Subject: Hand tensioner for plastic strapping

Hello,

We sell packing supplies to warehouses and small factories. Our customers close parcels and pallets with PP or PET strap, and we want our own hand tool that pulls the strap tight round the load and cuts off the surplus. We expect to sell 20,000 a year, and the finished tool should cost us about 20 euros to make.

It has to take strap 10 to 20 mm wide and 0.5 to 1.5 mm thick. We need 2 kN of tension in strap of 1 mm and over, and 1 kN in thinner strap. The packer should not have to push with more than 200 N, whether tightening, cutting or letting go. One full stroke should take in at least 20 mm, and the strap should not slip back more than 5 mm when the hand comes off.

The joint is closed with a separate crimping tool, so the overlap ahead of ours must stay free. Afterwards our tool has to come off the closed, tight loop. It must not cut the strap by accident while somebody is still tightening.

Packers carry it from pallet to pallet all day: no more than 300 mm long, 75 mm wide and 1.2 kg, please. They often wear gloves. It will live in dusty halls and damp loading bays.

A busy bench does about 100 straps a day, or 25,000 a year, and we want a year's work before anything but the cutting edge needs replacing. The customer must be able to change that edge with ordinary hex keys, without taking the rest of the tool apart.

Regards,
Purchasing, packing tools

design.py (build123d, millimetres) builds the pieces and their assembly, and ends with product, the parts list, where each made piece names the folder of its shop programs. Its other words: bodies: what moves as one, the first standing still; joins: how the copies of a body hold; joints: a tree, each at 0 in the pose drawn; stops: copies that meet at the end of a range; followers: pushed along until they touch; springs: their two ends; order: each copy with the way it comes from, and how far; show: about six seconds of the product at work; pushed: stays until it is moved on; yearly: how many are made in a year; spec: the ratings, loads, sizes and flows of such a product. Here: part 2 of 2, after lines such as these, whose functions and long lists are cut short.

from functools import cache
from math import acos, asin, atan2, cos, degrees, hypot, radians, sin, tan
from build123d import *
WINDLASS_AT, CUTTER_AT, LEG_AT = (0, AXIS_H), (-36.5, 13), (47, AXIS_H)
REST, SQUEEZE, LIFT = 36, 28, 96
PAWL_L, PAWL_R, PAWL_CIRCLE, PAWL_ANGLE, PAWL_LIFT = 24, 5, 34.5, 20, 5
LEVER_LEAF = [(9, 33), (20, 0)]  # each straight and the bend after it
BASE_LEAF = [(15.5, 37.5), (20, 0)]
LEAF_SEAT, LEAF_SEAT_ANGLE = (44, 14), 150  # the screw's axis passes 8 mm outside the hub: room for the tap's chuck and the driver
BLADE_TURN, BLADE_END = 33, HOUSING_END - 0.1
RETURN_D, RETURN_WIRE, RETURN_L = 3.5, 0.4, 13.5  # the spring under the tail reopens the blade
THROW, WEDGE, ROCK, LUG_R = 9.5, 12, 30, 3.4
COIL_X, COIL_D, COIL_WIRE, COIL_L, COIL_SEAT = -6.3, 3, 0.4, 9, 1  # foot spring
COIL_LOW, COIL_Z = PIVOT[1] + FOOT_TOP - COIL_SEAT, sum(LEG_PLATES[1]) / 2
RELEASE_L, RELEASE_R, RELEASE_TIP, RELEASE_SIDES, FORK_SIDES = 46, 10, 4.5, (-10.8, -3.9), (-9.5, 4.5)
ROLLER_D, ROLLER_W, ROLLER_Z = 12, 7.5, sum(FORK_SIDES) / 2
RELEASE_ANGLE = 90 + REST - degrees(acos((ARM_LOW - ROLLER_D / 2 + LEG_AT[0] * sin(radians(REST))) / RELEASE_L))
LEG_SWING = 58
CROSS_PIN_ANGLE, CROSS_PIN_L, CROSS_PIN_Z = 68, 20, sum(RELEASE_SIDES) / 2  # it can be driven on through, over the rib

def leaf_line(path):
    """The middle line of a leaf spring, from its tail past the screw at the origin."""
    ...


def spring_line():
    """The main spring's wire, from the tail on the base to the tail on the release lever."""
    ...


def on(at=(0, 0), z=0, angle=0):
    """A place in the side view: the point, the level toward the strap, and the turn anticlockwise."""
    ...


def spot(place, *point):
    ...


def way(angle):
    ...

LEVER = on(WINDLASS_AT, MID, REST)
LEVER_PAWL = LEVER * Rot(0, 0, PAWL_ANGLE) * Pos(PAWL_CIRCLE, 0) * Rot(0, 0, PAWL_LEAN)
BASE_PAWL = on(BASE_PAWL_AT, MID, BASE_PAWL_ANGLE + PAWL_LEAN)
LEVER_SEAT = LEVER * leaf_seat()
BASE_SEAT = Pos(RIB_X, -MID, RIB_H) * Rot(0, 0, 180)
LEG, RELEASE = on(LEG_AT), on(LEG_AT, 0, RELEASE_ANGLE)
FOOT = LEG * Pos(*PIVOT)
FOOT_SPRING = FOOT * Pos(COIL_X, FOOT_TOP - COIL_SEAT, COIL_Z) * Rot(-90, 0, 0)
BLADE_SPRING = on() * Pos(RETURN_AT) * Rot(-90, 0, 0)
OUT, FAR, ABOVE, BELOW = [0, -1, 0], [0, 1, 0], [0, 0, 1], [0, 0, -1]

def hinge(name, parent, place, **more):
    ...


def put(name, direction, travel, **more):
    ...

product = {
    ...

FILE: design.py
    "joints": [
        hinge("lever", "frame", LEVER, range=[-SQUEEZE, LIFT], holds_by="hand"),
        hinge("windlass", "frame", on(WINDLASS_AT), holds_by=["Pawl-2", "Ratchet wheel-1"]),
        # The pawls can swing further than their lift over the teeth
        hinge("lever pawl", "lever", LEVER_PAWL, range=[-PAWL_LIFT, 0]),
        hinge("base pawl", "frame", BASE_PAWL, range=[-PAWL_LIFT, 0]),
        hinge("blade", "frame", on(CUTTER_AT), range=[0, BLADE_TURN]),
        hinge("leg", "frame", LEG, range=[-LEG_SWING, 0]),
        hinge("foot", "leg", FOOT * Pos(0, 0, COIL_Z), range=[0, ROCK]),
        hinge("roller", "leg", RELEASE * Pos(RELEASE_L, 0, ROLLER_Z)),
    ],
    "stops": [{"joint": "lever", "at": -SQUEEZE, "between": ["Lever-1", "Base-1"]}, {"joint": "lever", "at": LIFT, "between": ["Lever-1", "Base-1"]},
              {"joint": "leg", "at": 0, "between": ["Gripper foot-1", "Base-1"]}, {"joint": "blade", "at": 0, "between": ["Blade lever-1", "Base-1"]},
              {"joint": "foot", "at": ROCK, "between": ["Gripper foot-1", "Gripper leg-1"]}],
    "followers": [
        {"joint": "leg", "between": ["Roller-1", "Lever-1"], "toward": 1},
        {"joint": "foot", "between": ["Gripper foot-1", "Base-1"], "toward": 1},
        {"joint": "lever pawl", "between": ["Pawl-1", "Ratchet wheel-1"], "toward": 1},
        {"joint": "base pawl", "between": ["Pawl-2", "Ratchet wheel-1"], "toward": 1},
        {"joint": "blade", "between": ["Blade lever-1", "Cutter hook-1"], "pushed": True},
    ],
    "springs": [
        {"copy": "Main spring-1", "from": ["frame", spot(LEG, *spring_line() @ 0)], "to": ["leg", spot(LEG, *spring_line() @ 1)]},
        {"copy": "Foot spring-1", "from": ["foot", spot(FOOT_SPRING, 0, 0, 0)], "to": ["leg", spot(FOOT_SPRING, 0, 0, COIL_L)]},
        {"copy": "Blade spring-1", "from": ["frame", spot(BLADE_SPRING, 0, 0, 0)], "to": ["blade", spot(BLADE_SPRING, 0, 0, RETURN_L)]},
        {"copy": "Lever leaf spring-1", "from": ["lever", spot(LEVER_SEAT, 0, 0, 0)], "to": ["lever pawl", spot(LEVER_SEAT, *leaf_line(LEVER_LEAF) @ 1)]},
        {"copy": "Base leaf spring-1", "from": ["frame", spot(BASE_SEAT, 0, 0, 0)], "to": ["base pawl", spot(BASE_SEAT, *leaf_line(BASE_LEAF) @ 1)]},
    ],
    "order": [
        {"put": ["Base-1"]},
        put("Pawl-2", ABOVE, 60), put("Base leaf spring-1", ABOVE, 50), put("Leaf screw-2", ABOVE, 50),
        put("Blade spring-1", ABOVE, 40), put("Blade lever-1", ABOVE, 40),
        {"group": "release", "steps": [{"put": ["Release lever-1"]}, put("Roller-1", way(RELEASE_ANGLE), 15), put("Roller pin-1", OUT, 16)]},
        {"group": "spring", "steps": [{"put": ["Spring bush-1"]}, put("Main spring-1", OUT, 15)]},
        put("@spring", ABOVE, 50), put("@release", ABOVE, 50),
        {"group": "gripper", "steps": [{"put": ["Gripper leg-1"]}, put("Foot spring-1", BELOW, 10), put("Gripper foot-1", BELOW, 12), put("Pivot screw-1", OUT, 22)]},
        put("@gripper", OUT, 62), put("Cross pin-1", way(RELEASE_ANGLE + CROSS_PIN_ANGLE), 50),
        {"group": "lever", "steps": [
            {"put": ["Lever-1"]}, put("Lever leaf spring-1", way(REST - 90), 45), put("Leaf screw-1", way(REST + LEAF_SEAT_ANGLE + 90), 60),
            put("Pawl-1", way(REST - 90), 45), put("Ratchet wheel-1", way(REST - 90), 45, aside={"Pawl-1": [1.05, 0, 0.65]}),
            put("Lever pawl pin-1", OUT, 18), put("Cutter hook-1", FAR, 8)]},
        put("@lever", ABOVE, 70, aside={"Pawl-2": [2.5, 0, 0]}),
        put("Windlass-1", OUT, 65), put("Base pawl pin-1", FAR, 26), put("Retaining ring-1", FAR, 5),
        # Housing and blade go in last, and come out for changing with a screw each
        put("Cutter housing-1", OUT, 45), put("Housing screw-1", BELOW, 8), put("Blade-1", OUT, 50), put("Blade washer-1", FAR, 8), put("Blade screw-1", FAR, 15),
    ],
    "show": [
        {"move": {"lever": -SQUEEZE}, "seconds": 0.7}, {"move": {"lever": -20}, "seconds": 0.2},
        {"move": {"lever": 90, "windlass": 110}, "seconds": 1.3}, {"move": {"lever": 10}, "seconds": 0.7},
        {"move": {"lever": 90, "windlass": 190}, "seconds": 1.1}, {"move": {"lever": 0}, "seconds": 0.7},
        {"move": {"lever": -SQUEEZE}, "seconds": 0.7}, {"move": {"lever": -20}, "seconds": 0.2}, {"move": {"lever": 0, "windlass": 210}, "seconds": 0.4},
    ],
    # 2 kN in the strap, a hand on the knob, and the cut through the heaviest strap
    "spec": {"size": [270, None, None], "grams": 1000,
             "loads": [{"joint": "windlass", "newton_metres": 31}, {"joint": "lever", "newtons": 200}, {"joint": "blade", "newton_metres": 9}]},
}
